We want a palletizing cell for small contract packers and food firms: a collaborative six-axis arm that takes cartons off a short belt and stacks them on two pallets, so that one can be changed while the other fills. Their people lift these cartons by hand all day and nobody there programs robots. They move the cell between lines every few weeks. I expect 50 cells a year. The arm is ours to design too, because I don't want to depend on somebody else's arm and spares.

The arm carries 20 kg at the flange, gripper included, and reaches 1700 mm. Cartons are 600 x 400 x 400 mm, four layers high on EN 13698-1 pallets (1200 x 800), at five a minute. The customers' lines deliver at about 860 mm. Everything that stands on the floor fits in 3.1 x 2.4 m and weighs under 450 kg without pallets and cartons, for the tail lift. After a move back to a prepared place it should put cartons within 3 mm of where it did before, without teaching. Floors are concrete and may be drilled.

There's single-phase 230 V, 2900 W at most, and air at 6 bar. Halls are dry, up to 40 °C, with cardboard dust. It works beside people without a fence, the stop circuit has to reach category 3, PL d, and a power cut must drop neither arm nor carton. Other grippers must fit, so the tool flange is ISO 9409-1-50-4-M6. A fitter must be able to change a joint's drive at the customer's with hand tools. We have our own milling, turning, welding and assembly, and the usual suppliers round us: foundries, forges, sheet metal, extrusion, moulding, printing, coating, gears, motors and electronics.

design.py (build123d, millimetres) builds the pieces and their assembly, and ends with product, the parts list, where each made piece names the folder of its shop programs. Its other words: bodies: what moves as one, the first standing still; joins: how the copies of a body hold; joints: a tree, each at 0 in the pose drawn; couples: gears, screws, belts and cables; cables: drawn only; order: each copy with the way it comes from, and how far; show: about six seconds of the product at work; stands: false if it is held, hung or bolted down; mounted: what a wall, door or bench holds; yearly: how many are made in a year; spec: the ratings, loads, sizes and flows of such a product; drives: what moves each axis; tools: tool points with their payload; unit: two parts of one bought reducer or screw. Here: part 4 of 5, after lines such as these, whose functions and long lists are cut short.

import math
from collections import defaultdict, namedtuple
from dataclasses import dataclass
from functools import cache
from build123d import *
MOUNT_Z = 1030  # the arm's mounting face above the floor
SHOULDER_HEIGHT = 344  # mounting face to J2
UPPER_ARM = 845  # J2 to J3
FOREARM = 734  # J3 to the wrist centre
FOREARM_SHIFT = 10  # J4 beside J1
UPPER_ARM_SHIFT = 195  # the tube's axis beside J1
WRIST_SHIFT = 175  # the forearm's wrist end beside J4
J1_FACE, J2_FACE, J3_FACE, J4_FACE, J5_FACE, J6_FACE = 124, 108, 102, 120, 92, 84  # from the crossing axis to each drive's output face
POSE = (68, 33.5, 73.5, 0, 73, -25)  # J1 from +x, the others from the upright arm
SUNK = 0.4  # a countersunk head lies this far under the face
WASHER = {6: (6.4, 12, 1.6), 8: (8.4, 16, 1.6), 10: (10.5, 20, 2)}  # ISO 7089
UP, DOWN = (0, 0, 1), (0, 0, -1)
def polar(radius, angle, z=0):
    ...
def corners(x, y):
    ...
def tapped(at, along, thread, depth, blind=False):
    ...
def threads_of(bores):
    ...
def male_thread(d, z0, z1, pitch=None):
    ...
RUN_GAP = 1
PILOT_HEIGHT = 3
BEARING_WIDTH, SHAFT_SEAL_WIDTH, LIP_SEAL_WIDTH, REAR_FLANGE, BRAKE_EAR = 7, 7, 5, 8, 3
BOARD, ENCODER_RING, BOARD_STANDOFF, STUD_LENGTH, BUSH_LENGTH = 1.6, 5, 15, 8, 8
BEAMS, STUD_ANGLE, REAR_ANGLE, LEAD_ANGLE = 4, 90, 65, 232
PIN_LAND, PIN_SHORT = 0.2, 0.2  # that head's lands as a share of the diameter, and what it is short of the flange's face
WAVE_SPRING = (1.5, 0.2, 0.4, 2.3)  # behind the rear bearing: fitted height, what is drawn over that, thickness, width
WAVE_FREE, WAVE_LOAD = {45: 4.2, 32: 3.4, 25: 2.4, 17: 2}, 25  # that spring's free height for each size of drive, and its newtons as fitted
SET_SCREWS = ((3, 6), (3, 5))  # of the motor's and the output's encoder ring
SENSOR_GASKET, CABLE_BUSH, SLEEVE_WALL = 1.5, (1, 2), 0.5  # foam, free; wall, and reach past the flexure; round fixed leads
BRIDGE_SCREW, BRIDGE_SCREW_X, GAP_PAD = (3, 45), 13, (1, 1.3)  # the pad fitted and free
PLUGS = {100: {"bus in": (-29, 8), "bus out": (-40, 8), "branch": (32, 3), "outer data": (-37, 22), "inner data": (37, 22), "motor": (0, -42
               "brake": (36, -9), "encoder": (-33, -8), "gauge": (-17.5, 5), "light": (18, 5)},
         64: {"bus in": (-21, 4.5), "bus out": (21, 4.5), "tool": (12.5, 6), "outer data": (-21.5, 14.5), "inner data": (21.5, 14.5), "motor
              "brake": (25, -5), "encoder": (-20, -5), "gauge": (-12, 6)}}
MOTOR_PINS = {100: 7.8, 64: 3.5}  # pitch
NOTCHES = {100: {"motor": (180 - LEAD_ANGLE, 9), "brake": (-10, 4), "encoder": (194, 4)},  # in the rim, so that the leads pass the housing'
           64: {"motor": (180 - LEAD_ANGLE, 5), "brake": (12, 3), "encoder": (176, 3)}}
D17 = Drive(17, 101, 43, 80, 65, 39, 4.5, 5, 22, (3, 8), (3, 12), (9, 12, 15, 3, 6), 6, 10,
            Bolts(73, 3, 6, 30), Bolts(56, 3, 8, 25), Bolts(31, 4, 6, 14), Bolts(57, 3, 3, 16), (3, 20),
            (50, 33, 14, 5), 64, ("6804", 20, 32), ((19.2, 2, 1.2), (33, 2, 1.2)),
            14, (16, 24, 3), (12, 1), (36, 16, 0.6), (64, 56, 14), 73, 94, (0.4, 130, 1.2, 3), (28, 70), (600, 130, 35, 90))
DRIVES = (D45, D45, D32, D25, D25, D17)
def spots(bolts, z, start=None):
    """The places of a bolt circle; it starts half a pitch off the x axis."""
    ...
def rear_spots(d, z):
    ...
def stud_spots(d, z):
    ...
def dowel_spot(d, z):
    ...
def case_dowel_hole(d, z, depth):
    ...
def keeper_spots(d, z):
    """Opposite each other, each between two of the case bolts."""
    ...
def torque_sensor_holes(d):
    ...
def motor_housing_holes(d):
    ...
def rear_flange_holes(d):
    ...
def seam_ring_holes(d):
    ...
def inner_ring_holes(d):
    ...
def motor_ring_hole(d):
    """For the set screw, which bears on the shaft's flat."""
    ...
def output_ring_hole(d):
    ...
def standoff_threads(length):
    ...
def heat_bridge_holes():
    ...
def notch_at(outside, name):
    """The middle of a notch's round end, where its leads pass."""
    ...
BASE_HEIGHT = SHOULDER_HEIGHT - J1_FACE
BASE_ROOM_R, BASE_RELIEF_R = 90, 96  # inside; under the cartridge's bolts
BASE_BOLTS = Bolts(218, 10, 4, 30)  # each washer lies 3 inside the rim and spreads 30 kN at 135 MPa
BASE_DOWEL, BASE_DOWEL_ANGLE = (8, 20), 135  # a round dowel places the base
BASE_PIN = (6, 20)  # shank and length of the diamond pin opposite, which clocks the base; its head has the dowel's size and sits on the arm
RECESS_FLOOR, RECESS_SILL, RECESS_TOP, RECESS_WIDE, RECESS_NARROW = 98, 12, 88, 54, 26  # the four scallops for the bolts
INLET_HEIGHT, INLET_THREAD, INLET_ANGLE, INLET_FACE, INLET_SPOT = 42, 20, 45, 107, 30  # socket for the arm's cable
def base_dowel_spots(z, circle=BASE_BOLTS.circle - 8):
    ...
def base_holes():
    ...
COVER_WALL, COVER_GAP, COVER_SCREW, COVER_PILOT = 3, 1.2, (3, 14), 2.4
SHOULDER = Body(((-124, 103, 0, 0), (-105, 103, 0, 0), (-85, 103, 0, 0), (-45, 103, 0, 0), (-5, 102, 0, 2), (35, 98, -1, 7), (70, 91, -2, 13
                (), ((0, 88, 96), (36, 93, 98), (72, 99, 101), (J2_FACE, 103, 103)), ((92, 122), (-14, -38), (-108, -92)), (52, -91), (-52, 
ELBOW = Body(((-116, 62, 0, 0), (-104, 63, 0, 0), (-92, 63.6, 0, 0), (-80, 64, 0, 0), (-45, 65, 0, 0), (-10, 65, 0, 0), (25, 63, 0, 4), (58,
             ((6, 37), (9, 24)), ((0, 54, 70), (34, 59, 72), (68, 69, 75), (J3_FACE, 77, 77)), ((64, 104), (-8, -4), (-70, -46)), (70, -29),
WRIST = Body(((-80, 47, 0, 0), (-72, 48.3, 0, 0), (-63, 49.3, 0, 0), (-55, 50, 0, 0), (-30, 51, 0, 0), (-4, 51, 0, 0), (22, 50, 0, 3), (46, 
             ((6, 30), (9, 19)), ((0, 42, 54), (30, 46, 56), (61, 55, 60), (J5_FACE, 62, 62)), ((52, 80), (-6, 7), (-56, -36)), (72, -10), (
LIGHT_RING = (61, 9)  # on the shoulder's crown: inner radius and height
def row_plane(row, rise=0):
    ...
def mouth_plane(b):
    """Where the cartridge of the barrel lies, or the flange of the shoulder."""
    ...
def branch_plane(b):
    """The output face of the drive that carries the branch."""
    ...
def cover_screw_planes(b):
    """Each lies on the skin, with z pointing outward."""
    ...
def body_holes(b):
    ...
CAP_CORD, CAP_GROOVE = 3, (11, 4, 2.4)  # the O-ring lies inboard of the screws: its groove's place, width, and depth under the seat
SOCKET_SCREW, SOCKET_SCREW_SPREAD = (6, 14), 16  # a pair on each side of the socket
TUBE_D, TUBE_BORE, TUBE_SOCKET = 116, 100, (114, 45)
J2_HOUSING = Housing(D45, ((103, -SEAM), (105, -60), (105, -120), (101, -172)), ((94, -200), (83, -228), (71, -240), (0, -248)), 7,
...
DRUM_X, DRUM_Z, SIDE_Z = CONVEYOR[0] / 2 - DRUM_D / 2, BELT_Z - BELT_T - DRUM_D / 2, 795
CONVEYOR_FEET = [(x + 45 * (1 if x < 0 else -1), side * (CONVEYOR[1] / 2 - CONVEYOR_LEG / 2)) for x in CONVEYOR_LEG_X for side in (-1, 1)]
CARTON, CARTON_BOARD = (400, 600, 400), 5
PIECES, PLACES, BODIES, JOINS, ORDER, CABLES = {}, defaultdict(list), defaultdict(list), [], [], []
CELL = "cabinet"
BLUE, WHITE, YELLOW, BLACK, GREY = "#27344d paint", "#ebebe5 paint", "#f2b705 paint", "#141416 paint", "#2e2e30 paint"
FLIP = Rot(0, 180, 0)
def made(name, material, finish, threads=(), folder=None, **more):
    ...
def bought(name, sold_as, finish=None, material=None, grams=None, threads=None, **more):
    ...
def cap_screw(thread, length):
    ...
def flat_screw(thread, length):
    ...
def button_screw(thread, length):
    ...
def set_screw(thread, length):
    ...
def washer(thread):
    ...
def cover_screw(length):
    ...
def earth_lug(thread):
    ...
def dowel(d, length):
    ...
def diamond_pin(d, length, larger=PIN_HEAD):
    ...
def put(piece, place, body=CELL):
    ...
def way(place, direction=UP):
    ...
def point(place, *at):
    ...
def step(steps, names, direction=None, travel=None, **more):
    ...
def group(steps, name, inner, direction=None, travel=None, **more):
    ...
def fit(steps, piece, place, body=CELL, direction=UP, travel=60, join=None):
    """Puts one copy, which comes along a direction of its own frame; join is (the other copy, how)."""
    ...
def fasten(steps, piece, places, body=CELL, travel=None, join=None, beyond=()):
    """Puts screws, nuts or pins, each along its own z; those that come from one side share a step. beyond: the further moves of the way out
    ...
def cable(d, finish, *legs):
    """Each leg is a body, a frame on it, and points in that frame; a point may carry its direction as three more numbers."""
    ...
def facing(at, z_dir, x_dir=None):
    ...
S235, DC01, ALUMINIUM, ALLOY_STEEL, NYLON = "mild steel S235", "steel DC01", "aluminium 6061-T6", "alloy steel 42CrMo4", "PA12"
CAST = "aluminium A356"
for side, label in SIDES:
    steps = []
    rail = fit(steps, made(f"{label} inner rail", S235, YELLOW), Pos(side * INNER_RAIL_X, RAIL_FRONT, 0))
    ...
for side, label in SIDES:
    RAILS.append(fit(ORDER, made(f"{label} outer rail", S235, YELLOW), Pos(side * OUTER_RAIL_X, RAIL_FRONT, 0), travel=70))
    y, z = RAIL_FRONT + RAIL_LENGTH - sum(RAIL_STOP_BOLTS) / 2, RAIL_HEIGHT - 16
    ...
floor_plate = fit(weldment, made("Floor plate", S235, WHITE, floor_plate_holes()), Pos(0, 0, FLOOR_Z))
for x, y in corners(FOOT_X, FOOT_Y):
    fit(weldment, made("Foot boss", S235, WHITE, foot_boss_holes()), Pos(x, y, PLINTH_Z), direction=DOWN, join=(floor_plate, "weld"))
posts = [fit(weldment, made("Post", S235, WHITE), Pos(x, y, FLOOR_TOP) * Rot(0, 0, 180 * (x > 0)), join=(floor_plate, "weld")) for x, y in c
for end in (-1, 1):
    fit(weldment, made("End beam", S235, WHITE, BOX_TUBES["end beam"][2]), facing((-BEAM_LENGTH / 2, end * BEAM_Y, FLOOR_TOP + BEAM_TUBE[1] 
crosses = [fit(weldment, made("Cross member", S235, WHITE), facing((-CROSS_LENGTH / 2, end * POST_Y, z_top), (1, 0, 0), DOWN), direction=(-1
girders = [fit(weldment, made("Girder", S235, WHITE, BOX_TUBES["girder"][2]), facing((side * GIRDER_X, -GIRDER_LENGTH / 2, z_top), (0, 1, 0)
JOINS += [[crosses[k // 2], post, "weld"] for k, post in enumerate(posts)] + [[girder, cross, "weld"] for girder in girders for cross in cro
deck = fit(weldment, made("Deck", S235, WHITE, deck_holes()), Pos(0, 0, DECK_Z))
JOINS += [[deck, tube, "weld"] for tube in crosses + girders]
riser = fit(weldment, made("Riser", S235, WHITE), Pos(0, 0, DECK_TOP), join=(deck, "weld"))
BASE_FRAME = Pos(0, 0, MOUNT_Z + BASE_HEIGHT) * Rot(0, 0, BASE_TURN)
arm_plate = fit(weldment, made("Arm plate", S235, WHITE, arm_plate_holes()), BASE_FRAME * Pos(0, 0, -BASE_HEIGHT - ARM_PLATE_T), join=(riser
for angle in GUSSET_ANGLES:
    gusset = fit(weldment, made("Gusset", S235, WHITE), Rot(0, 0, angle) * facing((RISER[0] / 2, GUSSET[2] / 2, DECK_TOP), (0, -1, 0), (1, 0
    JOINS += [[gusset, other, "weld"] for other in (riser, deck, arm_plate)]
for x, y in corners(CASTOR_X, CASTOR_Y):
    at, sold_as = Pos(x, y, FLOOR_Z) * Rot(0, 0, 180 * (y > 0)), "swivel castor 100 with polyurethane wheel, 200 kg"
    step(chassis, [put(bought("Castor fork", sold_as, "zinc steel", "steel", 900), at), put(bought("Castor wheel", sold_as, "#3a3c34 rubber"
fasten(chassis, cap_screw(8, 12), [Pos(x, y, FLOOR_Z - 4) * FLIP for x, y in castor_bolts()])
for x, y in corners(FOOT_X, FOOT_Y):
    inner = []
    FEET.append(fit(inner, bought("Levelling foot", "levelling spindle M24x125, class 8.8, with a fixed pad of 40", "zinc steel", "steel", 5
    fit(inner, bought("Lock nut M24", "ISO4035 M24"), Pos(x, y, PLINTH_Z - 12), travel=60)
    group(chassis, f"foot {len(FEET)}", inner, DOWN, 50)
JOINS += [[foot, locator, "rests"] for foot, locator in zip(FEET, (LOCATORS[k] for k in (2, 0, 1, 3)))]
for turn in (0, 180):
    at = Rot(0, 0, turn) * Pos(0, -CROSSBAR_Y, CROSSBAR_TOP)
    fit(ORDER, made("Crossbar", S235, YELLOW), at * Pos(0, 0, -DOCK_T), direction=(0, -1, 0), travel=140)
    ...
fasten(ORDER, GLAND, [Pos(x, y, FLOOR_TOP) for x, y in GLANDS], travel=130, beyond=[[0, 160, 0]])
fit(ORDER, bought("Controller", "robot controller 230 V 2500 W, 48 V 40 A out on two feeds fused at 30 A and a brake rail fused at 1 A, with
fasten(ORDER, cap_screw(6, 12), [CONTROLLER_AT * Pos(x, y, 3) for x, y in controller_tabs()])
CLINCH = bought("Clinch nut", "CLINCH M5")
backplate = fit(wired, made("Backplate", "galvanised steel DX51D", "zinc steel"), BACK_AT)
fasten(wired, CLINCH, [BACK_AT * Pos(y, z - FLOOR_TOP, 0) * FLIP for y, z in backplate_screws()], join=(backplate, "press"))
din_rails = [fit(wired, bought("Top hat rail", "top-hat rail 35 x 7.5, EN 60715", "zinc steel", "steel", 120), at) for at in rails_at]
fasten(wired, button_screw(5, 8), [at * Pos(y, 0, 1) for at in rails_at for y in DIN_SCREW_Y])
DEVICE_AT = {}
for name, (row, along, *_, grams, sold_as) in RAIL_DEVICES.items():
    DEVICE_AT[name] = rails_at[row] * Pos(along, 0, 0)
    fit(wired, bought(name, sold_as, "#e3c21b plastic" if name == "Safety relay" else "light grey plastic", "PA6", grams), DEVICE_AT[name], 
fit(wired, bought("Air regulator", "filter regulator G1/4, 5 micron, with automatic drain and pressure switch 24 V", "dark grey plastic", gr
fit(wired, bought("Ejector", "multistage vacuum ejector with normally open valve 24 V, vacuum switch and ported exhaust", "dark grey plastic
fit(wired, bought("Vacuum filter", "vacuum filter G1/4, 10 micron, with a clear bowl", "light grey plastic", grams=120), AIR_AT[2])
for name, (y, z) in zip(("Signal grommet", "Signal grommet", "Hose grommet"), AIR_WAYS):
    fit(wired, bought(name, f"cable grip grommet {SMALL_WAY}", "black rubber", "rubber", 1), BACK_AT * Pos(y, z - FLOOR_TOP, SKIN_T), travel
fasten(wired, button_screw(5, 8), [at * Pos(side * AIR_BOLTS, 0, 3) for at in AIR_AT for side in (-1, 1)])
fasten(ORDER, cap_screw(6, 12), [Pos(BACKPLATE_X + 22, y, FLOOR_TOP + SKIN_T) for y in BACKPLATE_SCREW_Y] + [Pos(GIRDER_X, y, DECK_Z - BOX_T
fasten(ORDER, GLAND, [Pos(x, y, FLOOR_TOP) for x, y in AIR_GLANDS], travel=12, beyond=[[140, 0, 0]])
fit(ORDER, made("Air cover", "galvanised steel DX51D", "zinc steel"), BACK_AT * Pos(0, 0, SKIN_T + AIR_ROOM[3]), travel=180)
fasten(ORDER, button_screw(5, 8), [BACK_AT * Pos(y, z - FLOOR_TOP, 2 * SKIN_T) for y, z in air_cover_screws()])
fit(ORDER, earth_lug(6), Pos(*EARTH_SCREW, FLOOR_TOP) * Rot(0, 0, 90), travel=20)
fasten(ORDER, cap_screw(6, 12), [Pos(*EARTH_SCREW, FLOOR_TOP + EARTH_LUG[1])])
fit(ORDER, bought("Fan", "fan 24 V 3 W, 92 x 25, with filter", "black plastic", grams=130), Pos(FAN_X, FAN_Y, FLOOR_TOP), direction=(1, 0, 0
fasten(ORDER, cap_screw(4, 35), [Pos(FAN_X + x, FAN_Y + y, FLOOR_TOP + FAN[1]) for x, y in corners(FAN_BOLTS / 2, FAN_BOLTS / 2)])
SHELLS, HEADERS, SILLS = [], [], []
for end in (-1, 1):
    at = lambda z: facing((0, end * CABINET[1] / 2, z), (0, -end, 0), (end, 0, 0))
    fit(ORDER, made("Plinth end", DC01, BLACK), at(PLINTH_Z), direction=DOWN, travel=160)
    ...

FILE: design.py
for side in (1, -1):
    at = lambda z: facing((side * CABINET[0] / 2, 0, z), (-side, 0, 0), (0, -side, 0))
    inner = []
    SILLS.append(fit(inner, made("Sill", DC01, BLACK), at(PLINTH_Z)))
    for y in (-DOOR_PIN_Y, DOOR_PIN_Y):
        fit(inner, "Clinch stud", Pos(side * (CABINET[0] / 2 - DOOR_PIN_DEPTH), y, FLOOR_TOP), direction=DOWN, travel=10, join=(SILLS[-1], "press"))
    group(ORDER, f"sill {side}", inner, (side, 0, 0), 70)
    inner = []
    HEADERS.append(fit(inner, made("Header", DC01, WHITE), at(HEADER_Z)))
    fasten(inner, CLINCH, [Pos(side * HEADER_SCREW[0], y, DECK_Z - SKIN_T) * FLIP for y in (-HEADER_SCREW[1], HEADER_SCREW[1])], join=(HEADERS[-1], "press"))
    group(ORDER, f"header {side}", inner, (side, 0, 0), 50)
    fasten(ORDER, cap_screw(6, 12), [Pos(side * SILL_SCREW[0], end * SILL_SCREW[1], DOOR_Z) for end in (-1, 1)], travel=20, beyond=[[side * 60, 0, 0]])
fasten(ORDER, flat_screw(5, 12), [Pos(x, y, DECK_TOP - SUNK) for x, y in deck_screws()])


def fit_earth_stud(steps, side, sheet):
    at = Pos(side * EARTH_STUD[0], EARTH_STUD[1], DOOR_Z + DOOR[1]) * FLIP * Rot(0, 0, 90)
    fit(steps, bought("Earth stud", f"STUD M4x{EARTH_STUD_LENGTH}"), at, direction=DOWN, travel=14, join=(sheet, "press"))
    fit(steps, earth_lug(4), at * Pos(0, 0, SKIN_T), travel=14)
    fit(steps, bought("Nut M4", "ISO4032 M4"), at * Pos(0, 0, SKIN_T + EARTH_LUG[1]), travel=14)


inner, outside = [], lambda side, y, z: facing((side * CABINET[0] / 2, y, z), (side, 0, 0), (0, side, 0))
panel = fit(inner, made("Side panel", DC01, WHITE), facing((CABINET[0] / 2, 0, DOOR_Z), (-1, 0, 0), (0, -1, 0)))
for y in (-GRIP_Y, GRIP_Y):
    fit(inner, bought("Recessed grip", "snap-in recessed grip 114", "#8d8f91 plastic", "PA6", 45), outside(1, y, GRIP_Z), travel=25, join=(panel, "snap"))
LOCK = "quarter-turn lock, square key"
fit_earth_stud(inner, 1, panel)
fit(inner, bought("Lock barrel", LOCK, "chrome", "zinc", 40, [male_thread(16, 0, -26)]), outside(1, 0, LOCK_Z), travel=30)
fit(inner, bought("Lock nut M16", "ISO4035 M16"), outside(1, 0, LOCK_Z) * Pos(0, 0, -SKIN_T) * FLIP, travel=30)
group(ORDER, "side panel", inner, path=[[0, 0, 4.5], [40, 0, 0]])
step(ORDER, put(bought("Lock cam", LOCK, "zinc steel", "steel", 35), outside(1, 0, LOCK_Z)), turn={"at": [CABINET[0] / 2, 0, LOCK_Z], "axis": [1, 0, 0], "angle": 90},
     path=[[-35, 0, 0], [0, 0, -70], [0, 250, 0], [-600, 0, 0]])
HANDLE_LOCK, inner = "swing handle with cam lock", []
door = fit(inner, made("Door", DC01, WHITE), facing((-CABINET[0] / 2, 0, DOOR_Z), (1, 0, 0), (0, 1, 0)))
fit_earth_stud(inner, -1, door)
group(ORDER, "door", inner, path=[[0, 0, 4.5], [-40, 0, 0]])
handle_at = outside(-1, HANDLE_Y, HANDLE_Z)
step(ORDER, put(bought("Handle cam", HANDLE_LOCK, "zinc steel", "steel", 50), handle_at), (-1, 0, 0), 40, turn={"at": point(handle_at, 0, 0, 0), "axis": [1, 0, 0], "angle": -90})
fit(ORDER, bought("Swing handle", HANDLE_LOCK, "chrome", "zinc", 160), handle_at, travel=20, join=(door, "snap"))
fit(ORDER, bought("Outlet filter", "snap-in outlet filter 80", "dark grey plastic", "PA6", 30), Pos(*OUTLET_AT, DECK_TOP), travel=16, join=(deck, "snap"))
for x, y, d in DECK_WAYS:
    fit(ORDER, bought(f"Deck grommet {d}", f"{'split ' * (d > SMALL_WAY)}cable grip grommet {d}", "black rubber", "rubber", d // 4), Pos(x, y, DECK_TOP) * Rot(0, 0, 180 * (x < 0)), travel=16, join=(deck, "snap"))
inner, HOOD_AT = [], Pos(0, 0, MOUNT_Z - SKIN_T)
hood = fit(inner, made("Hood", DC01, WHITE), HOOD_AT)
HOOD_BACK = HOOD_AT * flange_place(hood_panel().flanges[2], SKIN_T) * Pos(HOOD_TOP[0] / 2 - 3, 0, SKIN_T)
fit(inner, bought("Cable grommet", f"split cable grip grommet {ARM_CABLE_WAY}", "black rubber", "rubber", 8), HOOD_BACK * Pos(*HOOD_WAYS[0][:2], 0), travel=10, join=(hood, "snap"))
CONDUIT_START = HOOD_BACK * Pos(*HOOD_WAYS[1][:2], 0)
fit(inner, bought("Conduit gland", "conduit gland M32 x 1.5 with locking claws, for corrugated conduit of 30", "black plastic", "PA6", 25, [male_thread(CONDUIT_GLAND[0], 0, -12, 1.5)]), CONDUIT_START, travel=16)
fasten(inner, bought("Gland nut", "lock nut M32 x 1.5", "black plastic", "PA6", 6, [{**male_thread(CONDUIT_GLAND[0], 0, 7, 1.5), "male": False}]), [CONDUIT_START * Pos(0, 0, -SKIN_T) * FLIP], travel=14)
group(ORDER, "hood", inner, UP, 220)
fasten(ORDER, button_screw(5, 8), [Pos(x, y, DECK_TOP + SKIN_T) for x, y in hood_screws()])

# ---- console
console, PLATE_AT = [], Pos(0, 0, DECK_TOP)
fit(console, made("Console plate", S235, "#b9bbbd paint", console_plate_holes()), PLATE_AT)
fit(console, made("Screen stand", S235, "#b9bbbd paint"), PLATE_AT * Pos(0, 0, CONSOLE_T))
fasten(console, button_screw(5, 12), [Pos(x, y, DECK_TOP + 2 * CONSOLE_T) for x, y in STAND_SCREWS])
SLOPE = PLATE_AT * Pos(0, 0, CONSOLE_T) * flange_place(stand_panel().flanges[0], CONSOLE_T) * Pos(STAND_WIDTH / 2, 0, CONSOLE_T)
TABLET_FRAME, PENDANT_FRAME = SLOPE * Pos(0, TABLET_AT, 0), SLOPE * Pos(0, PENDANT_AT, 0)
BAR_FRAME = PLATE_AT * flange_place(console_plate_panel().flanges[0], CONSOLE_T) * Pos(CONSOLE_WIDTH / 2, BAR[1] / 2 + 2, CONSOLE_T) * Rot(0, 0, 180)
steps, sold_as, barrel_thread = [], "enclosure for six 22 mm buttons with terminals and cable gland", [male_thread(BUTTON_THREAD, -1, -BUTTON_BARREL, 1.5)]
fit(steps, bought("Button bar lid", sold_as, "#e6e6e4 plastic", "PC", 140), BAR_FRAME)
for k, x in enumerate(BUTTONS):
    name, finish = ("Selector", "black plastic") if k == 2 else ("Push button", "#b7b9bd plastic")
    fit(steps, bought(name, f"{name.lower()} 22 mm, 24 V", finish, "PC", 20, barrel_thread), BAR_FRAME * Pos(x, 0, BAR[2]), travel=35)
stop = "emergency stop 22 mm, 24 V, two channels"
step(steps, [put(bought("Stop collar", stop, "#f0cf1c plastic", "PC", 25, barrel_thread), BAR_FRAME * Pos(STOP_X, 0, BAR[2])),
             put(bought("Stop button", stop, "#d8281e plastic", "PC", 25), BAR_FRAME * Pos(STOP_X, 0, BAR[2] + 10))], way(BAR_FRAME), 35)
fasten(steps, bought("Button nut", "ring nut M22 x 1.5", "black plastic", "PA6", 2, [{**male_thread(BUTTON_THREAD, 0, 5, 1.5), "male": False}]), [BAR_FRAME * Pos(x, 0, BAR[2] - BAR_WALL) * FLIP for x in (*BUTTONS, STOP_X)], travel=35)
fit(steps, bought("Button bar base", sold_as, "black plastic", "PC", 120, threads_of(bar_holes())), BAR_FRAME, direction=DOWN, travel=20)
group(console, "button bar", steps, way(BAR_FRAME), 30)
fasten(console, button_screw(5, 16), [BAR_FRAME * Pos(*hole.at) * Pos(0, 0, -CONSOLE_T) * FLIP for hole in bar_holes()])
sold_as = "tablet computer 24 V 30 W, 13 inch, on a VESA 75 mount"
step(console, [put(bought("Tablet", sold_as, "black plastic", "ABS", 1100, threads_of(vesa_holes())), TABLET_FRAME), put(bought("Tablet screen", sold_as, "#3b3640 plastic", "glass", 130), TABLET_FRAME)], way(SLOPE), 120)
sold_as = "teach pendant 24 V, 10.1 inch, with emergency stop and VESA 75 back"
step(console, [put(bought("Pendant back", sold_as, "#d9d9d6 plastic", "ABS", 450, threads_of(vesa_holes())), PENDANT_FRAME), put(bought("Pendant front", sold_as, "black plastic", "ABS", 220), PENDANT_FRAME),
               put(bought("Pendant screen", sold_as, "#5b8fb0 plastic", "glass", 100), PENDANT_FRAME),
               put(bought("Pendant collar", sold_as, "#f0cf1c plastic", "PC", 10), PENDANT_FRAME * Pos(*PENDANT_STOP, PENDANT_BACK + PENDANT[2])),
               put(bought("Pendant stop", sold_as, "#d8281e plastic", "PC", 20), PENDANT_FRAME * Pos(*PENDANT_STOP, PENDANT_BACK + PENDANT[2] + PENDANT_COLLAR[1]))], way(SLOPE), 120)
fasten(console, button_screw(4, 14), [frame * Pos(*hole.at) * Pos(0, 0, -CONSOLE_T) * FLIP for frame in (TABLET_FRAME, PENDANT_FRAME) for hole in vesa_holes()])
group(ORDER, "console", console, (0, -1, 0), 160)
fasten(ORDER, button_screw(6, 12), [Pos(x, y, DECK_TOP + CONSOLE_T) for x, y in console_screws()])

# ---- the arm: a frame on each link, with z along the link and y along the pitch axes
LINKS = (CELL, "shoulder", "upper arm", "elbow", "forearm", "wrist", "flange")
F1 = Pos(0, 0, MOUNT_Z + SHOULDER_HEIGHT) * Rot(0, 0, POSE[0])
F2 = F1 * Rot(0, POSE[1], 0)
F3 = F2 * Pos(0, FOREARM_SHIFT, UPPER_ARM) * Rot(0, POSE[2], 0)
F4 = F3 * Rot(0, 0, POSE[3])
F5 = F4 * Pos(0, 0, FOREARM) * Rot(0, POSE[4], 0)
F6 = F5 * Rot(0, 0, POSE[5]) * Pos(0, 0, J6_FACE)
ELBOW_FRAME, WRIST_FRAME, HUB_FRAME = F3 * FLIP, F5 * FLIP, F4 * Pos(0, 0, J4_FACE)
GRIPPER_FRAME = F6 * Pos(0, 0, TOOL_FACE) * Rot(0, 0, GRIPPER_TURN)
# Each cartridge's frame on the link that houses it, and on the link that its output is bolted to
CASE_AT = (BASE_FRAME, F2 * facing((0, J2_FACE, 0), (0, -1, 0), UP), F2 * facing((0, J3_FACE + FOREARM_SHIFT, UPPER_ARM), (0, -1, 0), DOWN),
           ELBOW_FRAME * mouth_plane(ELBOW).location, F4 * facing((0, J5_FACE, FOREARM), (0, -1, 0), DOWN), WRIST_FRAME * mouth_plane(WRIST).location)
OUTPUT_AT = (F1 * mouth_plane(SHOULDER).location, F1 * branch_plane(SHOULDER).location, ELBOW_FRAME * branch_plane(ELBOW).location, HUB_FRAME, WRIST_FRAME * branch_plane(WRIST).location, F6)
CASE_ON, OUTPUT_ON = [LINKS[k] for k in (0, 2, 2, 3, 4, 5)], [LINKS[k] for k in (1, 1, 3, 4, 5, 6)]
BOARD_AT = [at * Pos(0, 0, d.z_board) * FLIP for at, d in zip(CASE_AT, DRIVES)]
MOTORS, GEARS = [], []

def fit_cartridge(k, housing):
    """Builds the drive of joint k aside, slides it into its housing, bolts it and closes the seam."""
    d, at, out, case, output, rotor = DRIVES[k], CASE_AT[k], OUTPUT_AT[k], CASE_ON[k], OUTPUT_ON[k], f"J{k + 1} rotor"
    n, steps, shaft_steps, sensor_steps, shaft_d = d.size, [], [], [], d.bearing[1]
    motor = f"frameless servo motor {d.stator[0]} mm, 48 V {d.motor[1]} W, {d.motor[0]} N m"
    reducer = f"strain wave reducer size {n}, {d.ratio}:1, hollow, with crossed-roller output bearing"
    brake = f"spring-applied brake 48 V, {d.brake[2]} N m"
    bearing = f"ball bearing {d.bearing[0]}-2Z, {shaft_d} x {d.bearing[2]} x {BEARING_WIDTH}"
    grams = lambda share: round(d.grams[0] * share)
    case_part = fit(steps, made(f"Motor housing {n}", ALUMINIUM, "aluminium", motor_housing_holes(d)), at, case)
    fit(steps, diamond_pin(*d.case_dowel), at * Pos(case_dowel_hole(d, d.z_hat - PIN_SHORT - d.case_dowel[1], 0).at), case, UP, 25, (case_part, "press"))

    def fit_bearing(into, z, direction):
        return step(into, [put(bought(f"Bearing inner ring {n}", bearing, "steel", "steel", shaft_d // 3), at * Pos(0, 0, z), rotor),
                           put(bought(f"Bearing outer ring {n}", bearing, "steel", "steel", shaft_d // 2), at * Pos(0, 0, z), case)], way(at, direction), 70)

    # The front bearing locates the shaft, each of its rings between a shoulder and a snap ring; the rear one slides
    front_inner, front_outer = fit_bearing(steps, d.z_front, UP)
    fit(steps, bought(f"Bore snap ring {n}", f"snap ring SB {d.bearing[2]} for a bore", "blackened steel", "spring steel", flexible=True), at, case, UP, 20, (case_part, "snap"))
    stator = fit(steps, bought(f"Stator {n}", motor, "copper", "steel", d.grams[1]), at, case, DOWN, 60, (case_part, "glue"))
    shaft = fit(shaft_steps, made(f"Rotor shaft {n}", ALLOY_STEEL, "steel"), at, rotor)
    MOTORS.append([stator, fit(shaft_steps, bought(f"Rotor {n}", motor, "blackened steel", "steel", d.grams[2]), at, rotor, DOWN, 90, (shaft, "glue"))])
    rear_inner, _ = fit_bearing(shaft_steps, d.z_rear_bearing - BEARING_WIDTH, DOWN)
    fit(shaft_steps, bought(f"Tail bush {n}", f"oiled sintered bush {d.tube[0]} x {d.shaft_bore + 1} x {BUSH_LENGTH}, chamfered", "bronze", "sintered bronze", n // 3), at, rotor, DOWN, 12, (shaft, "press"))
    group(steps, f"J{k + 1} shaft", shaft_steps, way(at, DOWN), 130)
    JOINS.extend([[front_outer, case_part, "glue"], [front_inner, shaft, "press"], [rear_inner, shaft, "press"]])
    fit(steps, bought(f"Shaft snap ring {n}", f"snap ring SW {shaft_d} for a shaft", "blackened steel", "spring steel", flexible=True), at, rotor, UP, 70, (shaft, "snap"))
    fit(steps, bought(f"Shaft seal {n}", f"shaft seal {shaft_d} x {d.shaft_seal_d} x {SHAFT_SEAL_WIDTH}", "black rubber", "rubber NBR", 8), at, case, UP, 70, (case_part, "press"))
    spring = bought(f"Wave spring {n}", f"wave spring washer for a bearing of {d.bearing[2]} mm, {WAVE_FREE[n]} mm free, {WAVE_LOAD} N at {WAVE_SPRING[0]} mm", "blackened steel", "steel", flexible=True)
    fit(steps, spring, at * Pos(0, 0, d.z_rear_bearing - BEARING_WIDTH - WAVE_SPRING[0]), case, DOWN, 50)
    rear = fit(steps, made(f"Rear flange {n}", ALUMINIUM, "aluminium", rear_flange_holes(d)), at, case, DOWN, 50)
    fit(steps, bought(f"Lead sleeve {n}", f"insulating sleeve, bore {d.motor[3]}", "white plastic", "PA6"), at * Pos(polar(d.lead_radius, LEAD_ANGLE, d.z_brake)), case, DOWN, 20, (rear, "glue"))
    fasten(steps, cap_screw(d.rear_bolts.thread, d.rear_bolts.length), [at * Pos(p) * FLIP for p in rear_spots(d, d.z_brake)], case)
    yoke, disc = put(bought(f"Brake yoke {n}", brake, "blackened steel", "steel", round(d.grams[3] * 0.9)), at, case), put(bought(f"Brake disc {n}", brake, "#6b5a44 plastic", "steel", round(d.grams[3] * 0.1)), at, rotor)
    step(steps, [yoke, disc], way(at, DOWN), 40)
    standoff = lambda length: bought(f"Standoff M3x{length}", f"hexagon standoff M3 x {length}, male and female", "brass", "brass", length // 6, standoff_threads(length))
    fasten(steps, standoff(d.brake[1] + 4), [at * Pos(p) * FLIP for p in stud_spots(d, d.z_brake - BRAKE_EAR)], case)
    fit(steps, bought(f"Motor encoder ring {n}", f"magnetic encoder ring on a hub, bore {shaft_d - 2}", "dark grey plastic", "steel", n, threads_of([motor_ring_hole(d)])), at, rotor, DOWN, 30)
    fasten(steps, set_screw(*SET_SCREWS[0]), [at * facing((d.flat + SET_SCREWS[0][1], *motor_ring_hole(d).at[1:]), (1, 0, 0))], rotor)
    flexspline = put(bought(f"Flexspline {n}", reducer, "steel", "steel", grams(0.1)), at, case)
    gear = [put(bought(f"Wave generator {n}", reducer, "steel", "steel", grams(0.12)), at, rotor), put(bought(f"Circular spline {n}", reducer, "blackened steel", "steel", grams(0.22)), out, output)]
    races = [put(bought(f"Output bearing inner ring {n}", reducer, "steel", "steel", grams(0.25), threads_of(inner_ring_holes(d))), out, output), put(bought(f"Output bearing outer ring {n}", reducer, "steel", "steel", grams(0.31)), at, case)]
    step(steps, [flexspline, *gear, *races], way(at), 70)
    JOINS.append([gear[0], shaft, "press"])  # the shaft's tail stands on the press's table, so the bearings take none of that force
    GEARS.append(gear)
    fasten(steps, cap_screw(*d.keepers), [at * Pos(p) for p in keeper_spots(d, d.z_ring)], case)
    fit(steps, bought(f"Nose seal {n}", "shaft seal {} x {} x {}".format(*d.nose_seal), "black rubber", "rubber NBR", 3), out, output, UP, 12, (gear[1], "press"))
    sensor = fit(sensor_steps, made(f"Torque sensor {n}", ALLOY_STEEL, "steel", torque_sensor_holes(d)), out, output)
    fit(sensor_steps, bought(f"Gauge bridge {n}", f"strain gauge bridge on foil, two channels, 3.3 V, size {n}", "#c9862b plastic", "FR4", 3), out, output, DOWN, 10, (sensor, "glue"))
    fit(sensor_steps, made(f"Cable tube {n}", ALLOY_STEEL, "steel"), out, output, DOWN, 30, (sensor, "glue"))
    fit(sensor_steps, dowel(*d.dowel), out * Pos(dowel_spot(d, -d.dowel[1] / 2)), output, UP, 20, (sensor, "press"))
    group(steps, f"J{k + 1} sensor", sensor_steps, way(at), -d.z_tube_end)
    fasten(steps, cap_screw(d.output_bolts.thread, d.output_bolts.length), [out * Pos(p) for p in spots(d.output_bolts, -RUN_GAP - d.output_bolts.thread - 0.5)], output)
    fit(steps, made(f"Sensor gasket {n}", "foam", "black rubber"), out, output, UP, 20, (sensor, "glue"))
    fit(steps, bought(f"Encoder board {n}", f"encoder board 3.3 V, two opposed read heads on each side, with battery-free turn counter (Wiegand), size {n}", "green plastic", "FR4", 14), at, case, DOWN, 20)
    fit(steps, bought(f"Output encoder ring {n}", f"absolute magnetic encoder ring on a hub, bore {d.tube[0]}", "dark grey plastic", "steel", n // 2, threads_of([output_ring_hole(d)])), at, output, DOWN, 12)
    fasten(steps, set_screw(*SET_SCREWS[1]), [at * facing((d.journal_d / 2 + SET_SCREWS[1][1], *output_ring_hole(d).at[1:]), (1, 0, 0))], output)
    bush = bought(f"Cable bush {n}", f"flanged nylon bush for a bore of {d.tube[0] - 2 * d.tube[1]:g}, {d.cable_bush} long", "white plastic", "PA6", 2)
    fit(steps, bush, out * Pos(0, 0, PILOT_HEIGHT), output, UP, d.cable_bush + 6, (sensor, "glue"))
    fasten(steps, standoff(BOARD_STANDOFF), [at * Pos(p) * FLIP for p in stud_spots(d, d.z_reader - BOARD)], case)
    if d.bridged:
        bridge_at = at * Pos(0, 0, d.z_brake) * FLIP
        bridge = fit(steps, made("Heat bridge", ALUMINIUM, "aluminium"), bridge_at, case)
        fasten(steps, cap_screw(*BRIDGE_SCREW), [bridge_at * Pos(hole.at) for hole in heat_bridge_holes()], case)
        fit(steps, bought("Gap pad", "self-adhesive thermal gap pad, 5 W/m K", "#8f98a6 rubber", "rubber", 1), bridge_at, case, UP, 10, (bridge, "glue"))
    fit(steps, made(f"Drive board {d.board[0]}", "FR4", "green plastic"), BOARD_AT[k], case, UP, 20)
    fasten(steps, cap_screw(3, 8), [at * Pos(p) * FLIP for p in stud_spots(d, d.z_board - BOARD)], case)
    group(ORDER, f"J{k + 1} cartridge", steps, way(at), 20 - d.z_board)
    fasten(ORDER, cap_screw(d.case_bolts.thread, d.case_bolts.length), [at * Pos(p) for p in spots(d.case_bolts, d.z_ring)], case, travel=d.case_bolts.length - d.z_ring)
    steps = []
    seam = fit(steps, made(f"Seam ring {n}", ALUMINIUM, "aluminium", seam_ring_holes(d)), at, case)
    fit(steps, bought(f"Lip seal {n}", f"lip seal {d.sensor_d} x {d.seal_d} x {LIP_SEAL_WIDTH}", "black rubber", "rubber NBR", n // 3), at, case, DOWN, 12, (seam, "press"))
    group(ORDER, f"J{k + 1} seal", steps, way(at), 20)
    JOINS.append([seam, housing, "press"])


def bolt_to_output(k):
    bolts, z = DRIVES[k].link_bolts, DRIVES[k].link_flange
    if bolts.thread in WASHER:
        fasten(ORDER, washer(bolts.thread), [OUTPUT_AT[k] * Pos(p) for p in spots(bolts, z)], OUTPUT_ON[k])
        z += WASHER[bolts.thread][2]
    fasten(ORDER, cap_screw(bolts.thread, bolts.length), [OUTPUT_AT[k] * Pos(p) for p in spots(bolts, z)], OUTPUT_ON[k])


def sunk(frame, planes):
    return [frame * plane.offset(-SUNK).location for plane in planes]


def fit_cap(k, h):
    steps, at, body = [], CASE_AT[k], CASE_ON[k]
    fit(steps, made(f"J{k + 1} cap", NYLON, BLUE), at, body)
    step(steps, put(bought(f"J{k + 1} cap seal", f"ORING {cap_seal_bore(h)}x{CAP_CORD}"), at * Pos(0, 0, h.z_cap + CAP_GROOVE[0] + CAP_GROOVE[1] / 2), body), way(at), 25)
    group(ORDER, f"J{k + 1} cap", steps, way(at, DOWN), 70)
    fasten(ORDER, cover_screw(COVER_SCREW[1]), sunk(at, housing_screw_planes(h)[1]), body)


# The arm's screws are set with thread locker. Three sockets are bonded as well as screwed; the forearm is a slip fit in its hub, held by eight screws and a dowel, and slides out for the bolts of J4.
SOCKET_FASTENER = flat_screw(*SOCKET_SCREW)
for pin, spot in zip((dowel(*BASE_DOWEL), diamond_pin(*BASE_PIN, BASE_DOWEL[0] - BASE_PIN[0])), base_dowel_spots(-BASE_HEIGHT - BASE_DOWEL[1] / 2)):
    fasten(ORDER, pin, [BASE_FRAME * Pos(spot) * Rot(0, 0, BASE_DOWEL_ANGLE)], join=(arm_plate, "press"))
ARM_ORDER, ORDER = ORDER, []  # the base takes its drive on the bench, and is wired through its open foot
base = fit(ORDER, made("Arm base", CAST, "aluminium", base_holes()), BASE_FRAME)
INLET_AT = BASE_FRAME * facing(polar(INLET_FACE, INLET_ANGLE, INLET_HEIGHT - BASE_HEIGHT), polar(1, INLET_ANGLE))
CONNECTOR = "circular connector M23 for cable of 14, 48 V 2 x 30 A, brake rail and data, keyed, mounting thread M20 x 1.5"
fit(ORDER, bought("Base socket", CONNECTOR, "nickel", "brass", 50, [male_thread(INLET_THREAD, 0, -12, 1.5)]), INLET_AT, travel=20)
fit_cartridge(0, base)
group(ARM_ORDER, "J1 unit", ORDER, UP, 30)
ORDER = ARM_ORDER
for p in spots(BASE_BOLTS, RECESS_SILL - BASE_HEIGHT, 0):
    outward = [way(BASE_FRAME, (p[0] / 4, p[1] / 4, 0))]
    fasten(ORDER, washer(BASE_BOLTS.thread), [BASE_FRAME * Pos(p)], beyond=outward)
    fasten(ORDER, cap_screw(BASE_BOLTS.thread, BASE_BOLTS.length), [BASE_FRAME * Pos(p) * Pos(0, 0, WASHER[BASE_BOLTS.thread][2])], beyond=outward)
fit(ORDER, bought("Arm plug", CONNECTOR, "#4a4a4c plastic", "PA6", 60), INLET_AT, travel=20)
fit(ORDER, made("Shoulder body", CAST, BLUE), F1, "shoulder", travel=20)
bolt_to_output(0)
ARM_ORDER, ORDER = ORDER, []  # the J2 housing takes its drive before it goes onto the shoulder
housing = fit(ORDER, made("J2 housing", CAST, BLUE, housing_holes(J2_HOUSING)), CASE_AT[1], "upper arm")
fit_cartridge(1, housing)
group(ARM_ORDER, "J2 unit", ORDER, way(F1, (0, 1, 0)), 20)
ORDER = ARM_ORDER
bolt_to_output(1)
TUBE_FRAME = F2 * Pos(0, UPPER_ARM_SHIFT, 0)
upper_tube = fit(ORDER, made("Upper tube", ALUMINIUM, "aluminium", upper_tube_holes()), TUBE_FRAME, "upper arm", travel=60, join=(housing, "glue"))
fasten(ORDER, SOCKET_FASTENER, sunk(CASE_AT[1], housing_screw_planes(J2_HOUSING)[0]), "upper arm")
housing = fit(ORDER, made("J3 housing", CAST, BLUE, housing_holes(J3_HOUSING)), CASE_AT[2], "upper arm", (-1, 0, 0), 60, (upper_tube, "glue"))
fasten(ORDER, SOCKET_FASTENER, sunk(CASE_AT[2], housing_screw_planes(J3_HOUSING)[0]), "upper arm")
fit_cartridge(2, housing)
housing = fit(ORDER, made("Elbow body", CAST, BLUE, body_holes(ELBOW)), ELBOW_FRAME, "elbow", (0, -1, 0), 20)
bolt_to_output(2)
fit_cartridge(3, housing)
hub = fit(ORDER, made("Forearm hub", ALUMINIUM, BLUE), HUB_FRAME, "forearm", travel=20)
bolt_to_output(3)
fit(ORDER, dowel(*HUB_DOWEL), F4 * Pos(hub_dowel_spot(HUB_END - HUB_SOCKET[1] - 0.5 - HUB_DOWEL[1] / 2)), "forearm", travel=70, join=(hub, "press"))
forearm = fit(ORDER, made("Forearm", CAST, BLUE, forearm_holes()), F4, "forearm", travel=70)
fasten(ORDER, flat_screw(SOCKET_SCREW[0], 20), sunk(HUB_FRAME, hub_screw_planes()), "forearm")
housing = fit(ORDER, made("J5 housing", CAST, BLUE, housing_holes(J5_HOUSING)), CASE_AT[4], "forearm", (-1, 0, 0), 40, (forearm, "glue"))
fasten(ORDER, flat_screw(SOCKET_SCREW[0], 16), sunk(CASE_AT[4], housing_screw_planes(J5_HOUSING)[0]), "forearm")
fit_cartridge(4, housing)
housing = fit(ORDER, made("Wrist body", CAST, BLUE, body_holes(WRIST)), WRIST_FRAME, "wrist", (0, -1, 0), 20)
bolt_to_output(4)
fit_cartridge(5, housing)
steps = []
flange = fit(steps, made("Flange body", ALUMINIUM, "aluminium", flange_body_holes()), F6, "flange")
fit(steps, bought("Light sleeve", f"insulating sleeve, bore {LIGHT_LEAD[0]}", "white plastic", "PA6"), F6 * facing((0.1 - LIGHT_SEAT[0] / 2, 0, LIGHT_LEAD_Z), (1, 0, 0)), "flange", DOWN, 14, (flange, "glue"))
fit(steps, bought("Flange light", "LED light ring 24 V 2 W, 90 mm", "#5a4dff plastic", "PC", 12), F6, "flange", DOWN, 12, (flange, "glue"))
fit(steps, bought("Tool board", "tool I/O module 48 V to 24 V 3 A, six inputs and six outputs, with CAN terminator", "green plastic", "FR4", 12), F6, "flange", UP, 20, (flange, "glue"))
TOOL_SOCKETS = [F6 * facing(polar(FLANGE_D / 2, a, SOCKET_Z), polar(1, a), UP) * Rot(0, 0, 30) for a in SOCKET_ANGLES]
fasten(steps, bought("Tool socket", "M8 socket, eight pins, 24 V", "nickel", "brass", 5, [male_thread(8, 0, -8, 1)]), TOOL_SOCKETS, "flange")
group(ORDER, "flange body", steps, way(F6), 20)
bolt_to_output(5)
fit(ORDER, dowel(*PLATE_DOWEL), F6 * Pos(PLATE_BOLTS.circle / 2, 0, FLANGE_BODY - PLATE_DOWEL[1] / 2), "flange", travel=15, join=(flange, "press"))
tool_plate = fit(ORDER, made("Tool plate", ALUMINIUM, "aluminium", tool_plate_holes()), F6, "flange", travel=20)
fasten(ORDER, flat_screw(PLATE_BOLTS.thread, PLATE_BOLTS.length), [F6 * Pos(p) for p in spots(PLATE_BOLTS, TOOL_STEP - SUNK)], "flange")
for k, h in ((1, J2_HOUSING), (2, J3_HOUSING), (4, J5_HOUSING)):
    fit_cap(k, h)
for name, b, frame in (("shoulder", SHOULDER, F1), ("elbow", ELBOW, ELBOW_FRAME), ("wrist", WRIST, WRIST_FRAME)):
    steps = []
    cover = fit(steps, made(f"{name.title()} cover", NYLON, BLUE), frame, name)
    sealant = bought(f"{name.title()} sealant", "polyurethane foam seal, dispensed and cured on the cover", "black rubber", "foam", 2)
    JOINS.append([step(steps, put(sealant, frame, name), in_place="poured"), cover, "glue"])
    group(ORDER, f"{name} cover", steps, way(frame), 1.7 * b.face)
    fasten(ORDER, cover_screw(COVER_SCREW[1] if b is WRIST else 16), sunk(frame, cover_screw_planes(b)), name)
    if b is SHOULDER:
        CROWN = F1 * row_plane(b.rows[-1]).location
        fit(ORDER, bought("Shoulder light", "LED light ring 12 V 2 W, 148 mm", "#b9c4ff plastic", "PC", 45), CROWN, name, travel=20, join=(cover, "glue"))

# ---- gripper
fit(ORDER, dowel(TOOL_DOWEL, 12), F6 * Pos(TOOL_BOLTS.circle / 2, 0, TOOL_FACE - 6), "flange", travel=15, join=(tool_plate, "press"))
steps = []
spider = fit(steps, made("Gripper spider", NYLON, "black plastic"), GRIPPER_FRAME, "flange")
fit(steps, bought("Insert M10", f"INSERT M10x{INSERT_LENGTH}"), GRIPPER_FRAME * Pos(0, 0, SPIDER_HUB[1]), "flange", travel=170, join=(spider, "press"))
outer_thread, pitch, length, _ = LEG_INSERT
insert = bought("Insert M8", f"self-tapping threaded bush M8, outside {outer_thread} x {pitch}, {length} long", "zinc steel", "steel", 6,
                [male_thread(outer_thread, 0, -length, -pitch), *threads_of([tapped((0, 0, 0), DOWN, LEG_SCREW[0], length)])])
fasten(steps, insert, [GRIPPER_FRAME * Pos(x, y, LEG_END) for x, y in corners(LEG_SPREAD, LEG_SPREAD)], "flange")
sleeve = bought("Sleeve", f"press-in compression limiter M6, {SLEEVE_D + SLEEVE_PRESS} x {SPIDER_FLANGE - SLEEVE_SHORT}", "zinc steel", "steel", 3)
fasten(steps, sleeve, [GRIPPER_FRAME * Pos(p) for p in spots(TOOL_BOLTS, 0, 0)], "flange", travel=34, join=(spider, "press"))
group(ORDER, "spider", steps, way(GRIPPER_FRAME), 20)
fasten(ORDER, washer(TOOL_BOLTS.thread), [GRIPPER_FRAME * Pos(p) for p in spots(TOOL_BOLTS, SPIDER_FLANGE, 0)], "flange")
fasten(ORDER, cap_screw(TOOL_BOLTS.thread, TOOL_BOLTS.length), [GRIPPER_FRAME * Pos(p) for p in spots(TOOL_BOLTS, SPIDER_FLANGE + WASHER[TOOL_BOLTS.thread][2], 0)], "flange")
MANIFOLD_AT = GRIPPER_FRAME * Pos(0, 0, SPIDER_HUB[1])
fit(ORDER, bought("Manifold", "vacuum manifold, one 8 mm and six 6 mm push-in ports", "aluminium", "aluminium", 90, [male_thread(10, 0, -11)]), MANIFOLD_AT, "flange", travel=20)
for x, y in corners(LEG_SPREAD, LEG_SPREAD):
    fit(ORDER, made("Leg socket", ALUMINIUM, YELLOW), GRIPPER_FRAME * Pos(x, y, CARRIER_Z) * FLIP, "flange", DOWN, 25)
steps = []
fit(steps, made("Cup carrier", ALUMINIUM, YELLOW), GRIPPER_FRAME * Pos(0, 0, CARRIER_Z), "flange")
fasten(steps, bought("Suction cup", "bellows suction cup 62, G1/8", "black rubber", "rubber NBR", 45, [male_thread(G_EIGHTH[0], -CARRIER_T - 7, -2, G_EIGHTH[1])]),
       [GRIPPER_FRAME * Pos(x, y, CARRIER_Z + CARRIER_T) for x, y in CUP_SPOTS], "flange")
fasten(steps, bought("Cup fitting", "push-in fitting 6 mm, G1/8 female", "nickel", "brass", 16, [{**male_thread(G_EIGHTH[0], 0, 8.5, G_EIGHTH[1]), "male": False}]),
       [GRIPPER_FRAME * Pos(x, y, CARRIER_Z) * FLIP for x, y in CUP_SPOTS], "flange")
group(ORDER, "cup carrier", steps, way(GRIPPER_FRAME), 40)
fasten(ORDER, cap_screw(*LEG_SCREW), [GRIPPER_FRAME * Pos(x, y, CARRIER_Z + CARRIER_T) for x, y in corners(LEG_SPREAD, LEG_SPREAD)], "flange")

# ---- conduit holders: piece, the link's radius, reach, body, place, the copy that it grips
HOLDERS = (("Upper arm holder", TUBE_D / 2, 108, "upper arm", TUBE_FRAME * Pos(0, 0, 198) * Rot(0, 0, 180), upper_tube), ("Upper arm holder", TUBE_D / 2, 108, "upper arm", TUBE_FRAME * Pos(0, 0, 680) * Rot(0, 0, 172), upper_tube),
           ("Hub holder", HUB_R[1], 100, "forearm", F4 * Pos(0, 0, HUB_END - 14) * Rot(0, 0, 172), hub), ("Forearm holder", FOREARM_ROWS[-1][1], 80, "forearm", F4 * Pos(0, WRIST_SHIFT, 578) * Rot(0, 0, 175), forearm))
for name, radius, reach, body, at, link in HOLDERS:
    sold_as = f"{'fixed conduit clamp' if name == 'Forearm holder' else 'sliding conduit holder'} 30 with hook-and-loop strap for {2 * radius:g} mm"
    latch = bought(name.replace("holder", "latch"), sold_as, "#d8281e plastic", "PA6", 3)
    step(ORDER, [put(bought(name, sold_as, "black plastic", "PA6", 37), at, body), put(latch, at, body)], way(at, (1, 0, 0)), 20)
    JOINS.append([step(ORDER, put(bought(name.replace("holder", "strap"), sold_as, "black fabric", "fabric", 12, flexible=True), at, body), in_place="tied"), link, "tie"])

# ---- conveyor and the work
BELT_FRAME, sold_as = Pos(*CONVEYOR_AT, 0), "belt conveyor 1420 x 450 with gear motor 230 V 180 W and three carton sensors"
CARTON_SENSORS = [BELT_FRAME * Pos(GUIDE_BRACKET_X[1], -CONVEYOR[1] / 2 - 2, GUIDE_TOPS[1]), BELT_FRAME * Pos(-560, CONVEYOR[1] / 2 - 9, BELT_Z - BELT_T), BELT_FRAME * Pos(560, CONVEYOR[1] / 2 - 9, BELT_Z - BELT_T)]
CONVEYOR_PARTS = [put(bought("Conveyor frame", sold_as, GREY, "steel", 46000), BELT_FRAME), put(bought("Conveyor belt", sold_as, "#28465e plastic", "PVC", 3000), BELT_FRAME),
                  put(bought("Conveyor guide", sold_as, "stainless steel", "steel", 2100), BELT_FRAME),
                  *(put(bought("Conveyor drum", sold_as, "steel", "steel", 1600), BELT_FRAME * facing((side * DRUM_X, 0, DRUM_Z), (0, 1, 0))) for side in (-1, 1)),
                  *(put(bought("Conveyor foot", sold_as, "zinc steel", "steel", 200), BELT_FRAME * Pos(x, y, 0)) for x, y in CONVEYOR_FEET),
                  *(put(bought("Carton sensor", sold_as, "black plastic", "ABS", 60), at) for at in CARTON_SENSORS)]
CONVEYOR_LOCATORS = [fit(ORDER, made("Conveyor locator", S235, YELLOW), BELT_FRAME * Pos(*CONVEYOR_FEET[k], 0), travel=70) for k in (0, 3)]  # two feet, diagonally opposite
step(ORDER, CONVEYOR_PARTS, path=[[0, 0, 12], [0, 600, 0]])  # it is lowered into its locators
PALLETS = [fit(ORDER, bought("Pallet", "EUR pallet 1200 x 800", "pine", "pine", 22000, prop=True), Pos(side * PALLET_X, PALLET_Y, 0), direction=(0, -1, 0), travel=1400) for side in (-1, 1)]
CARTON_PIECE = bought("Carton", "carton 600 x 400 x 400", "#a47d52 paint", "card", 900, prop=True)
below = [PALLETS[0]] * 4
for layer in range(4):
    below = [fit(ORDER, CARTON_PIECE, Pos(x - PALLET_X, y + PALLET_Y, PALLET[2] + layer * CARTON[2]), travel=50, join=(under, "rests")) for (x, y), under in zip(corners(CARTON[0] / 2, CARTON[1] / 2), below)]
fit(ORDER, CARTON_PIECE, Pos(PALLET_X - CARTON[0] / 2, PALLET_Y + CARTON[1] / 2, PALLET[2]), travel=50, join=(PALLETS[1], "rests"))
fit(ORDER, CARTON_PIECE, GRIPPER_FRAME * Pos(0, 0, GRIPPER_HEIGHT + CARTON[2]) * Rot(0, 0, 90) * FLIP, "flange", DOWN, 30)

# ---------------------------------------------------------------- cables and hoses
# Rails
#   230 V 16 A   mains cord > terminal strip > isolator > breaker > controller (2500 W, capped at 2300 W) and 24 V supply
#   230 V 1.3 A  breaker > motor protector > safety contactor > conveyor contactor > conveyor (180 W)
#   earth        a wire each to chassis, door and side panel; shell, plinth, hood and console through their screws, whose seats are masked from the powder
#   48 V 40 A    controller > arm cable > base socket, on two feeds, each fused at 30 A (4 mm2, XT60): one to J1; one through J1 and J2 to J2 and on to J3
#   48 V 15 A    fuse on J3's board > J4 > J5 > J6 (1.5 mm2, XT30)
#   48 V 3 A     fuse on J6's board > tool board (1.7 A; 0.34 mm2, JST PH)
#   48 V 1 A     fuse on each drive board > its converter
#   48 V 1 A     brake rail: fuse in the controller > two contacts of the safety relay in series > arm cable > every board's brake, and nothing else;
#                the brakes open one after another (0.32 A at most) and hold at half the voltage: 0.6 A in all
#   24 V 10 A    supply > fuse terminals > safety relay, network switch, fan, tablet, button bar, pallet and carton sensors
#   12 V 0.5 A   converter on each drive board > gate drivers, the 3.3 V step-down converter for controller, encoders and gauges, and on J1 the shoulder's light ring
#   24 V 3 A     converter on the tool board > two tool sockets and the flange's light ring
# A cable of 25 cores from the terminal strip, and two from the air set, reach the controller's 24 V inputs and outputs:
#   inputs 1 to 14   five buttons, two pallet sensors, three carton sensors, pressure switch, vacuum switch, motor protector, conveyor contactor
#   outputs 1 and 2  the ejector's valve, which shuts to let a carton go; the conveyor contactor, which drops when a carton reaches the last sensor
# The arm's cable has four cores of 4 mm2, the brake rail, a screened CAN pair and earth.
# A lead with the CAN pair and the brake rail runs from the base socket from board to board, on plugs of its own. Each plug passes the bush of the joint that its lead runs through.
# The CAN bus ends in 120 ohms in the controller and on the tool board.
# Each joint's board drives its motor (lasting and peak: 40 and 64 A on J1 and J2, 6 mm2; 18 and 31 A on J3, 2.5 mm2; 9 and 22 A on J4 and J5, 1 mm2; 3 and 8 A on J6)
# and its brake (a low-side switch with a diode, pulsed to half the voltage once it is open, and read back), and reads both encoders, the turn counter and the torque sensor, each on a keyed plug.
# The stop buttons of bar and pendant reach the safety relay and the controller in two channels; these halt the arm and drop both contactors, whose mirror contacts
# the relay watches. After 0.5 s the controller cuts the 48 V bus and the relay the brake rail, which no turning motor can feed: the brakes close whatever the boards do.
# Nothing restarts until the reset button is pressed.
# Air, in a compartment of its own: 6 bar > regulator > ejector (its valve is open without power, so a carton stays held) > silencer under the floor, where the drain ends too.
# Vacuum: six cups > manifold > hose in the conduit > filter > ejector.
BLACK_CABLE, RED_WIRE, GREY_CABLE, EARTH_WIRE, BLUE_HOSE = "black rubber", "#c0281e plastic", "grey plastic", "#8fb82a plastic", "#1560d0 plastic"
WORLD = Location()
BUS_WIRES, DATA_LEADS, CAN_ASIDE, PLUG_HEIGHT = (3.6, 3.6, 3.6, 2.4, 2.4, 2.4, 1.4), (2.4,) * 6 + (2,), 3.5, 8  # the last data lead, to the tool board, has no brake rail
POWER_PLUGS = (("bus in", None), ("bus out", "bus in"), ("bus in", "branch"), ("bus in", "bus out"), ("bus in", "bus out"), ("bus in", "tool"))  # of each board, for the outer way and for that through the tube
DATA_PLUGS = (("outer data", "inner data"),) * len(DRIVES)


def hop(start, end, z):
    """Half a circle that rises at one place of a board and comes down at another."""
    across = Vector(*end) - Vector(*start)
    return [(*start, z, *UP), (*(Vector(*start) + across / 2 + (0, 0, z + across.length / 2)), *across), (*end, z, *DOWN)]


def backward(*legs):
    return [(body, frame, [(*p[:3], *(-v for v in p[3:])) for p in reversed(points)]) for body, frame, points in reversed(legs)]


def plug_at(k, name):
    return PLUGS[DRIVES[k].board[0]][name]


def from_plug(k, name, to):
    """The data lead is laid aside of the bus wires, so its way starts as far to the other side of its plug."""
    x, y = plug_at(k, name)
    y -= CAN_ASIDE * (name in DATA_PLUGS[k])
    return [(x, y, BOARD, *UP), *hop((x, y), to, BOARD + PLUG_HEIGHT)]


def from_base_socket(angle, rise):
    """From the socket, round the rim of J1's board, to its far side."""
    inlet = [(*polar(r, INLET_ANGLE, INLET_HEIGHT - BASE_HEIGHT + rise), *polar(-1, INLET_ANGLE)) for r in (INLET_FACE - 12, BASE_ROOM_R - 2)]
    return (CELL, BASE_FRAME, inlet), polar(62, angle)[:2]


def through_joint(k, plug, x=0):
    """From a plug of the board, through the cable tube, to the link that the drive carries; with no plug, from the base's socket."""
    d, (socket, lane) = DRIVES[k], from_base_socket(118, 4)
    before, start = ([], from_plug(k, plug, (x, 0))) if plug else ([socket], hop(lane, (x, 0), BOARD))
    return [*before, (CASE_ON[k], BOARD_AT[k], [*start, (x, 0, d.z_board - d.z_tube_end - 5, *DOWN)]), (OUTPUT_ON[k], OUTPUT_AT[k], [(0, 0, -10, *UP), (0, 0, d.link_flange + 2, *UP)])]


def through_window(k, h, plug):
    """From the board, forward beside the motor, and through the housing's window to the mouth of its branch."""
    lane, z = DRIVES[k].case_d / 2 + 5.5, h.window[1]
    return [(CASE_ON[k], BOARD_AT[k], from_plug(k, plug, (-lane, 0))),
            (CASE_ON[k], CASE_AT[k], [(lane, 0, z - 17, *UP), (lane + 17, 0, z, 1, 0, 0), (h.barrel[1][0] + 4, 0, z, 1, 0, 0), (h.reach, 0, h.branch_z, 1, 0, 0)])]


def bus(plugs):
    """The seven leads from the base's socket to the tool board."""
    (outer, inner), (socket, lane) = zip(*plugs), from_base_socket(146, -3)
    return ([socket, *backward((CELL, BOARD_AT[0], from_plug(0, outer[0], lane)))],
            [*through_joint(0, inner[0]), ("shoulder", F1, [(0, 0, -60, *UP), (0, 60, 0, 0, 1, 0)]), *backward(*through_joint(1, inner[1]))],
            [*through_window(1, J2_HOUSING, outer[1]), *backward(*through_window(2, J3_HOUSING, outer[2]))],
            [*through_joint(2, inner[2]), *backward(("elbow", BOARD_AT[3], from_plug(3, outer[3], (-14, -45))))],
            [*through_joint(3, inner[3]), ("forearm", F4, [(0, y, z) for z, _, y in FOREARM_ROWS[:-1]]), *backward(*through_window(4, J5_HOUSING, outer[4]))],
            [*through_joint(4, inner[4]), *backward(("wrist", BOARD_AT[5], [*from_plug(5, outer[5], (-37, -2)), (-37, -4, -6, 0, -0.3, -1), (-32, -24, -30), (-13, -54, -42)]))],
            [*through_joint(5, inner[5])[:1], ("flange", F6, [(0, 0, -10, *UP), *hop((0, 0), (-24, 0), D17.link_flange + 2.5)])])


for power, data, d, lead in zip(bus(POWER_PLUGS), bus(DATA_PLUGS), BUS_WIRES, DATA_LEADS):
    for legs, size, finish, shift in ((power, d, RED_WIRE, -d / 2), (power, d, BLACK_CABLE, d / 2), (data, lead, GREY_CABLE, d + lead / 2)):
        cable(size, finish, *((body, frame * Pos(0, shift, 0), points) for body, frame, points in legs))
for k, d in enumerate(DRIVES):
    case, board, outside, wire = CASE_ON[k], BOARD_AT[k], d.board[0], d.motor[2]
    for phase in (-1, 0, 1):
        (_, y), x, aside = plug_at(k, "motor"), phase * MOTOR_PINS[outside], Vector(polar(0.6 * wire, 270 + 120 * phase))
        sleeve, notch = Vector(polar(d.lead_radius, NOTCHES[outside]["motor"][0])) + aside, tuple(Vector(notch_at(outside, "motor")) + aside)[:2]
        cable(wire, BLACK_CABLE, (case, board, [*((sleeve.X, sleeve.Y, d.z_board - z, *UP) for z in (d.z_stator_end, d.z_brake - 5)), (*notch, -3, *UP), *hop(notch, (x, y), BOARD + PLUG_HEIGHT), (x, y, BOARD, *DOWN)]))
    for name, z, size in (("brake", d.z_brake - d.brake[1] + 4, 1.6), ("encoder", d.z_reader - BOARD / 2, 2)):
        lane, below = notch_at(outside, name), d.z_board - z
        outward, rim = Vector(lane).normalized(), Vector(lane).length
        bend = min(10, rim - d.brake[0] / 2)
        cable(size, GREY_CABLE, (case, board, [*from_plug(k, name, lane), (*lane, below + bend, *DOWN), *((*(outward * r + (0, 0, below)), *-outward) for r in sorted({round(rim - bend, 3), d.brake[0] / 2}, reverse=True))]))
    wall = d.tube[0] / 2 - d.tube[1] - CABLE_BUSH[0] - 1
    cable(1.2, GREY_CABLE, through_joint(k, "gauge", wall)[0], (OUTPUT_ON[k], OUTPUT_AT[k], [(wall, 0, -10, *UP), *hop((wall, 0), (-d.gauge_radius, 0), PILOT_HEIGHT + CABLE_BUSH[0] + 0.5), (-d.gauge_radius, 0, d.z_sensor, *DOWN)]))
for side, finish in ((-0.6, RED_WIRE), (0.6, BLACK_CABLE)):  # the two light rings
    cable(1.1, finish, *((body, frame * Pos(0, side, 0), points) for body, frame, points in through_joint(0, "light", -7)), ("shoulder", CROWN, [(side, -LIGHT_RING[0] - 3, z, *UP) for z in (-12, 0)]))
    cable(1.1, finish, ("flange", F6, [(-LIGHT_SEAT[0] / 2 - 3, 8 * side, LIGHT_LEAD_Z), *((-r, side, LIGHT_LEAD_Z, 1, 0, 0) for r in (LIGHT_SEAT[0] / 2, FLANGE_ROOM / 2)), (-30, 6 * side, D17.link_flange + 6), (-26, 16 * side, D17.link_flange + 2.5, *DOWN)]))
for angle in SOCKET_ANGLES:
    cable(2.5, GREY_CABLE, ("flange", F6, [(*polar(FLANGE_D / 2 - 8, angle, SOCKET_Z), *polar(-1, angle)), (*polar(26, angle, D17.link_flange + 2.5), *DOWN)]))

# ---- inside the cabinet
STRIP_X, STRIP_Z, CONTROLLER_TOP = BACKPLATE_X + SKIN_T + RAIL_DEVICES["Terminal block"][4], DIN_RAIL_Z[1], FLOOR_TOP + CONTROLLER[2]


def loom(d, finish, *points):
    cable(d, finish, (CELL, WORLD, points))


def to_strip(y, dz=0):
    """The last bend into the front of the terminal strip, from its nearer end."""
    side = math.copysign(1, y)
    return [(STRIP_X + 55, y + 55 * side, STRIP_Z + dz, 0, -side, 0), (STRIP_X, y, STRIP_Z + dz, -1, 0, 0)]


def up_through_floor(gland, dx=0):
    x, y = GLANDS[gland]
    return [(x + dx, y + 64, 6, 0, -1, 0), (x + dx, y, 70, *UP), (x + dx, y, FLOOR_TOP + GLAND_HEIGHT + 8, *UP), (x / 2 + 70, y - 40, 330 - 20 * gland)]


def down_through_deck(side, dx):
    x, y = side * DECK_WAYS[1][0] + dx, DECK_WAYS[1][1]
    return [*((x, y - back, DECK_TOP + up, 0, 1, 0) for back, up in ((170, 14), (90, 14), (32, 36))), *((x, y, DECK_TOP + up, *DOWN) for up in (4, -16))]


def on(frame, x, y, z, *direction):
    return (*point(frame, x, y, z), *(way(frame, direction) if direction else ()))

for name, (row, along, width, height, depth, *_) in RAIL_DEVICES.items():
    for dx, finish in ((-7, BLACK_CABLE), (7, RED_WIRE)) * (row == 0):
        loom(4, finish, on(DEVICE_AT[name], dx, -height / 2, 24, 0, -1, 0), on(DEVICE_AT["Terminal block"], 0.72 * along + dx, RAIL_DEVICES["Terminal block"][3] / 2, 24, 0, -1, 0))
# The mains cord runs on to its plug and the air hose to its coupling; both end on the floor behind the cell
loom(10, BLACK_CABLE, (GLANDS[0][0] - 500, 860, 5, 1, 0, 0), (GLANDS[0][0], 620, 5, 0, -1, 0), *up_through_floor(0), (170, 255, 430), *to_strip(115, 8))  # mains
for d, y, x in ((10, -115, 30), (6, -97, -5), (11, -85, -35), (6, -73, -60), (5, -106, 13)):  # to the controller: mains, stop circuit, inputs and outputs (25 cores), network, brake rail
    loom(d, GREY_CABLE, (x, -170, CONTROLLER_TOP, *UP), (x + 45, -225, CONTROLLER_TOP + 60), (175, -262, 540 + x / 2), *to_strip(y, x / 5))
loom(8, GREY_CABLE, on(BELT_FRAME, 440, -140, DRIVE_BOX[2], *DOWN), on(BELT_FRAME, 440, -140, 90, *DOWN), on(BELT_FRAME, 440, -226, 5, 0, -1, 0), *up_through_floor(1), (175, 245, 410), *to_strip(95, -8))
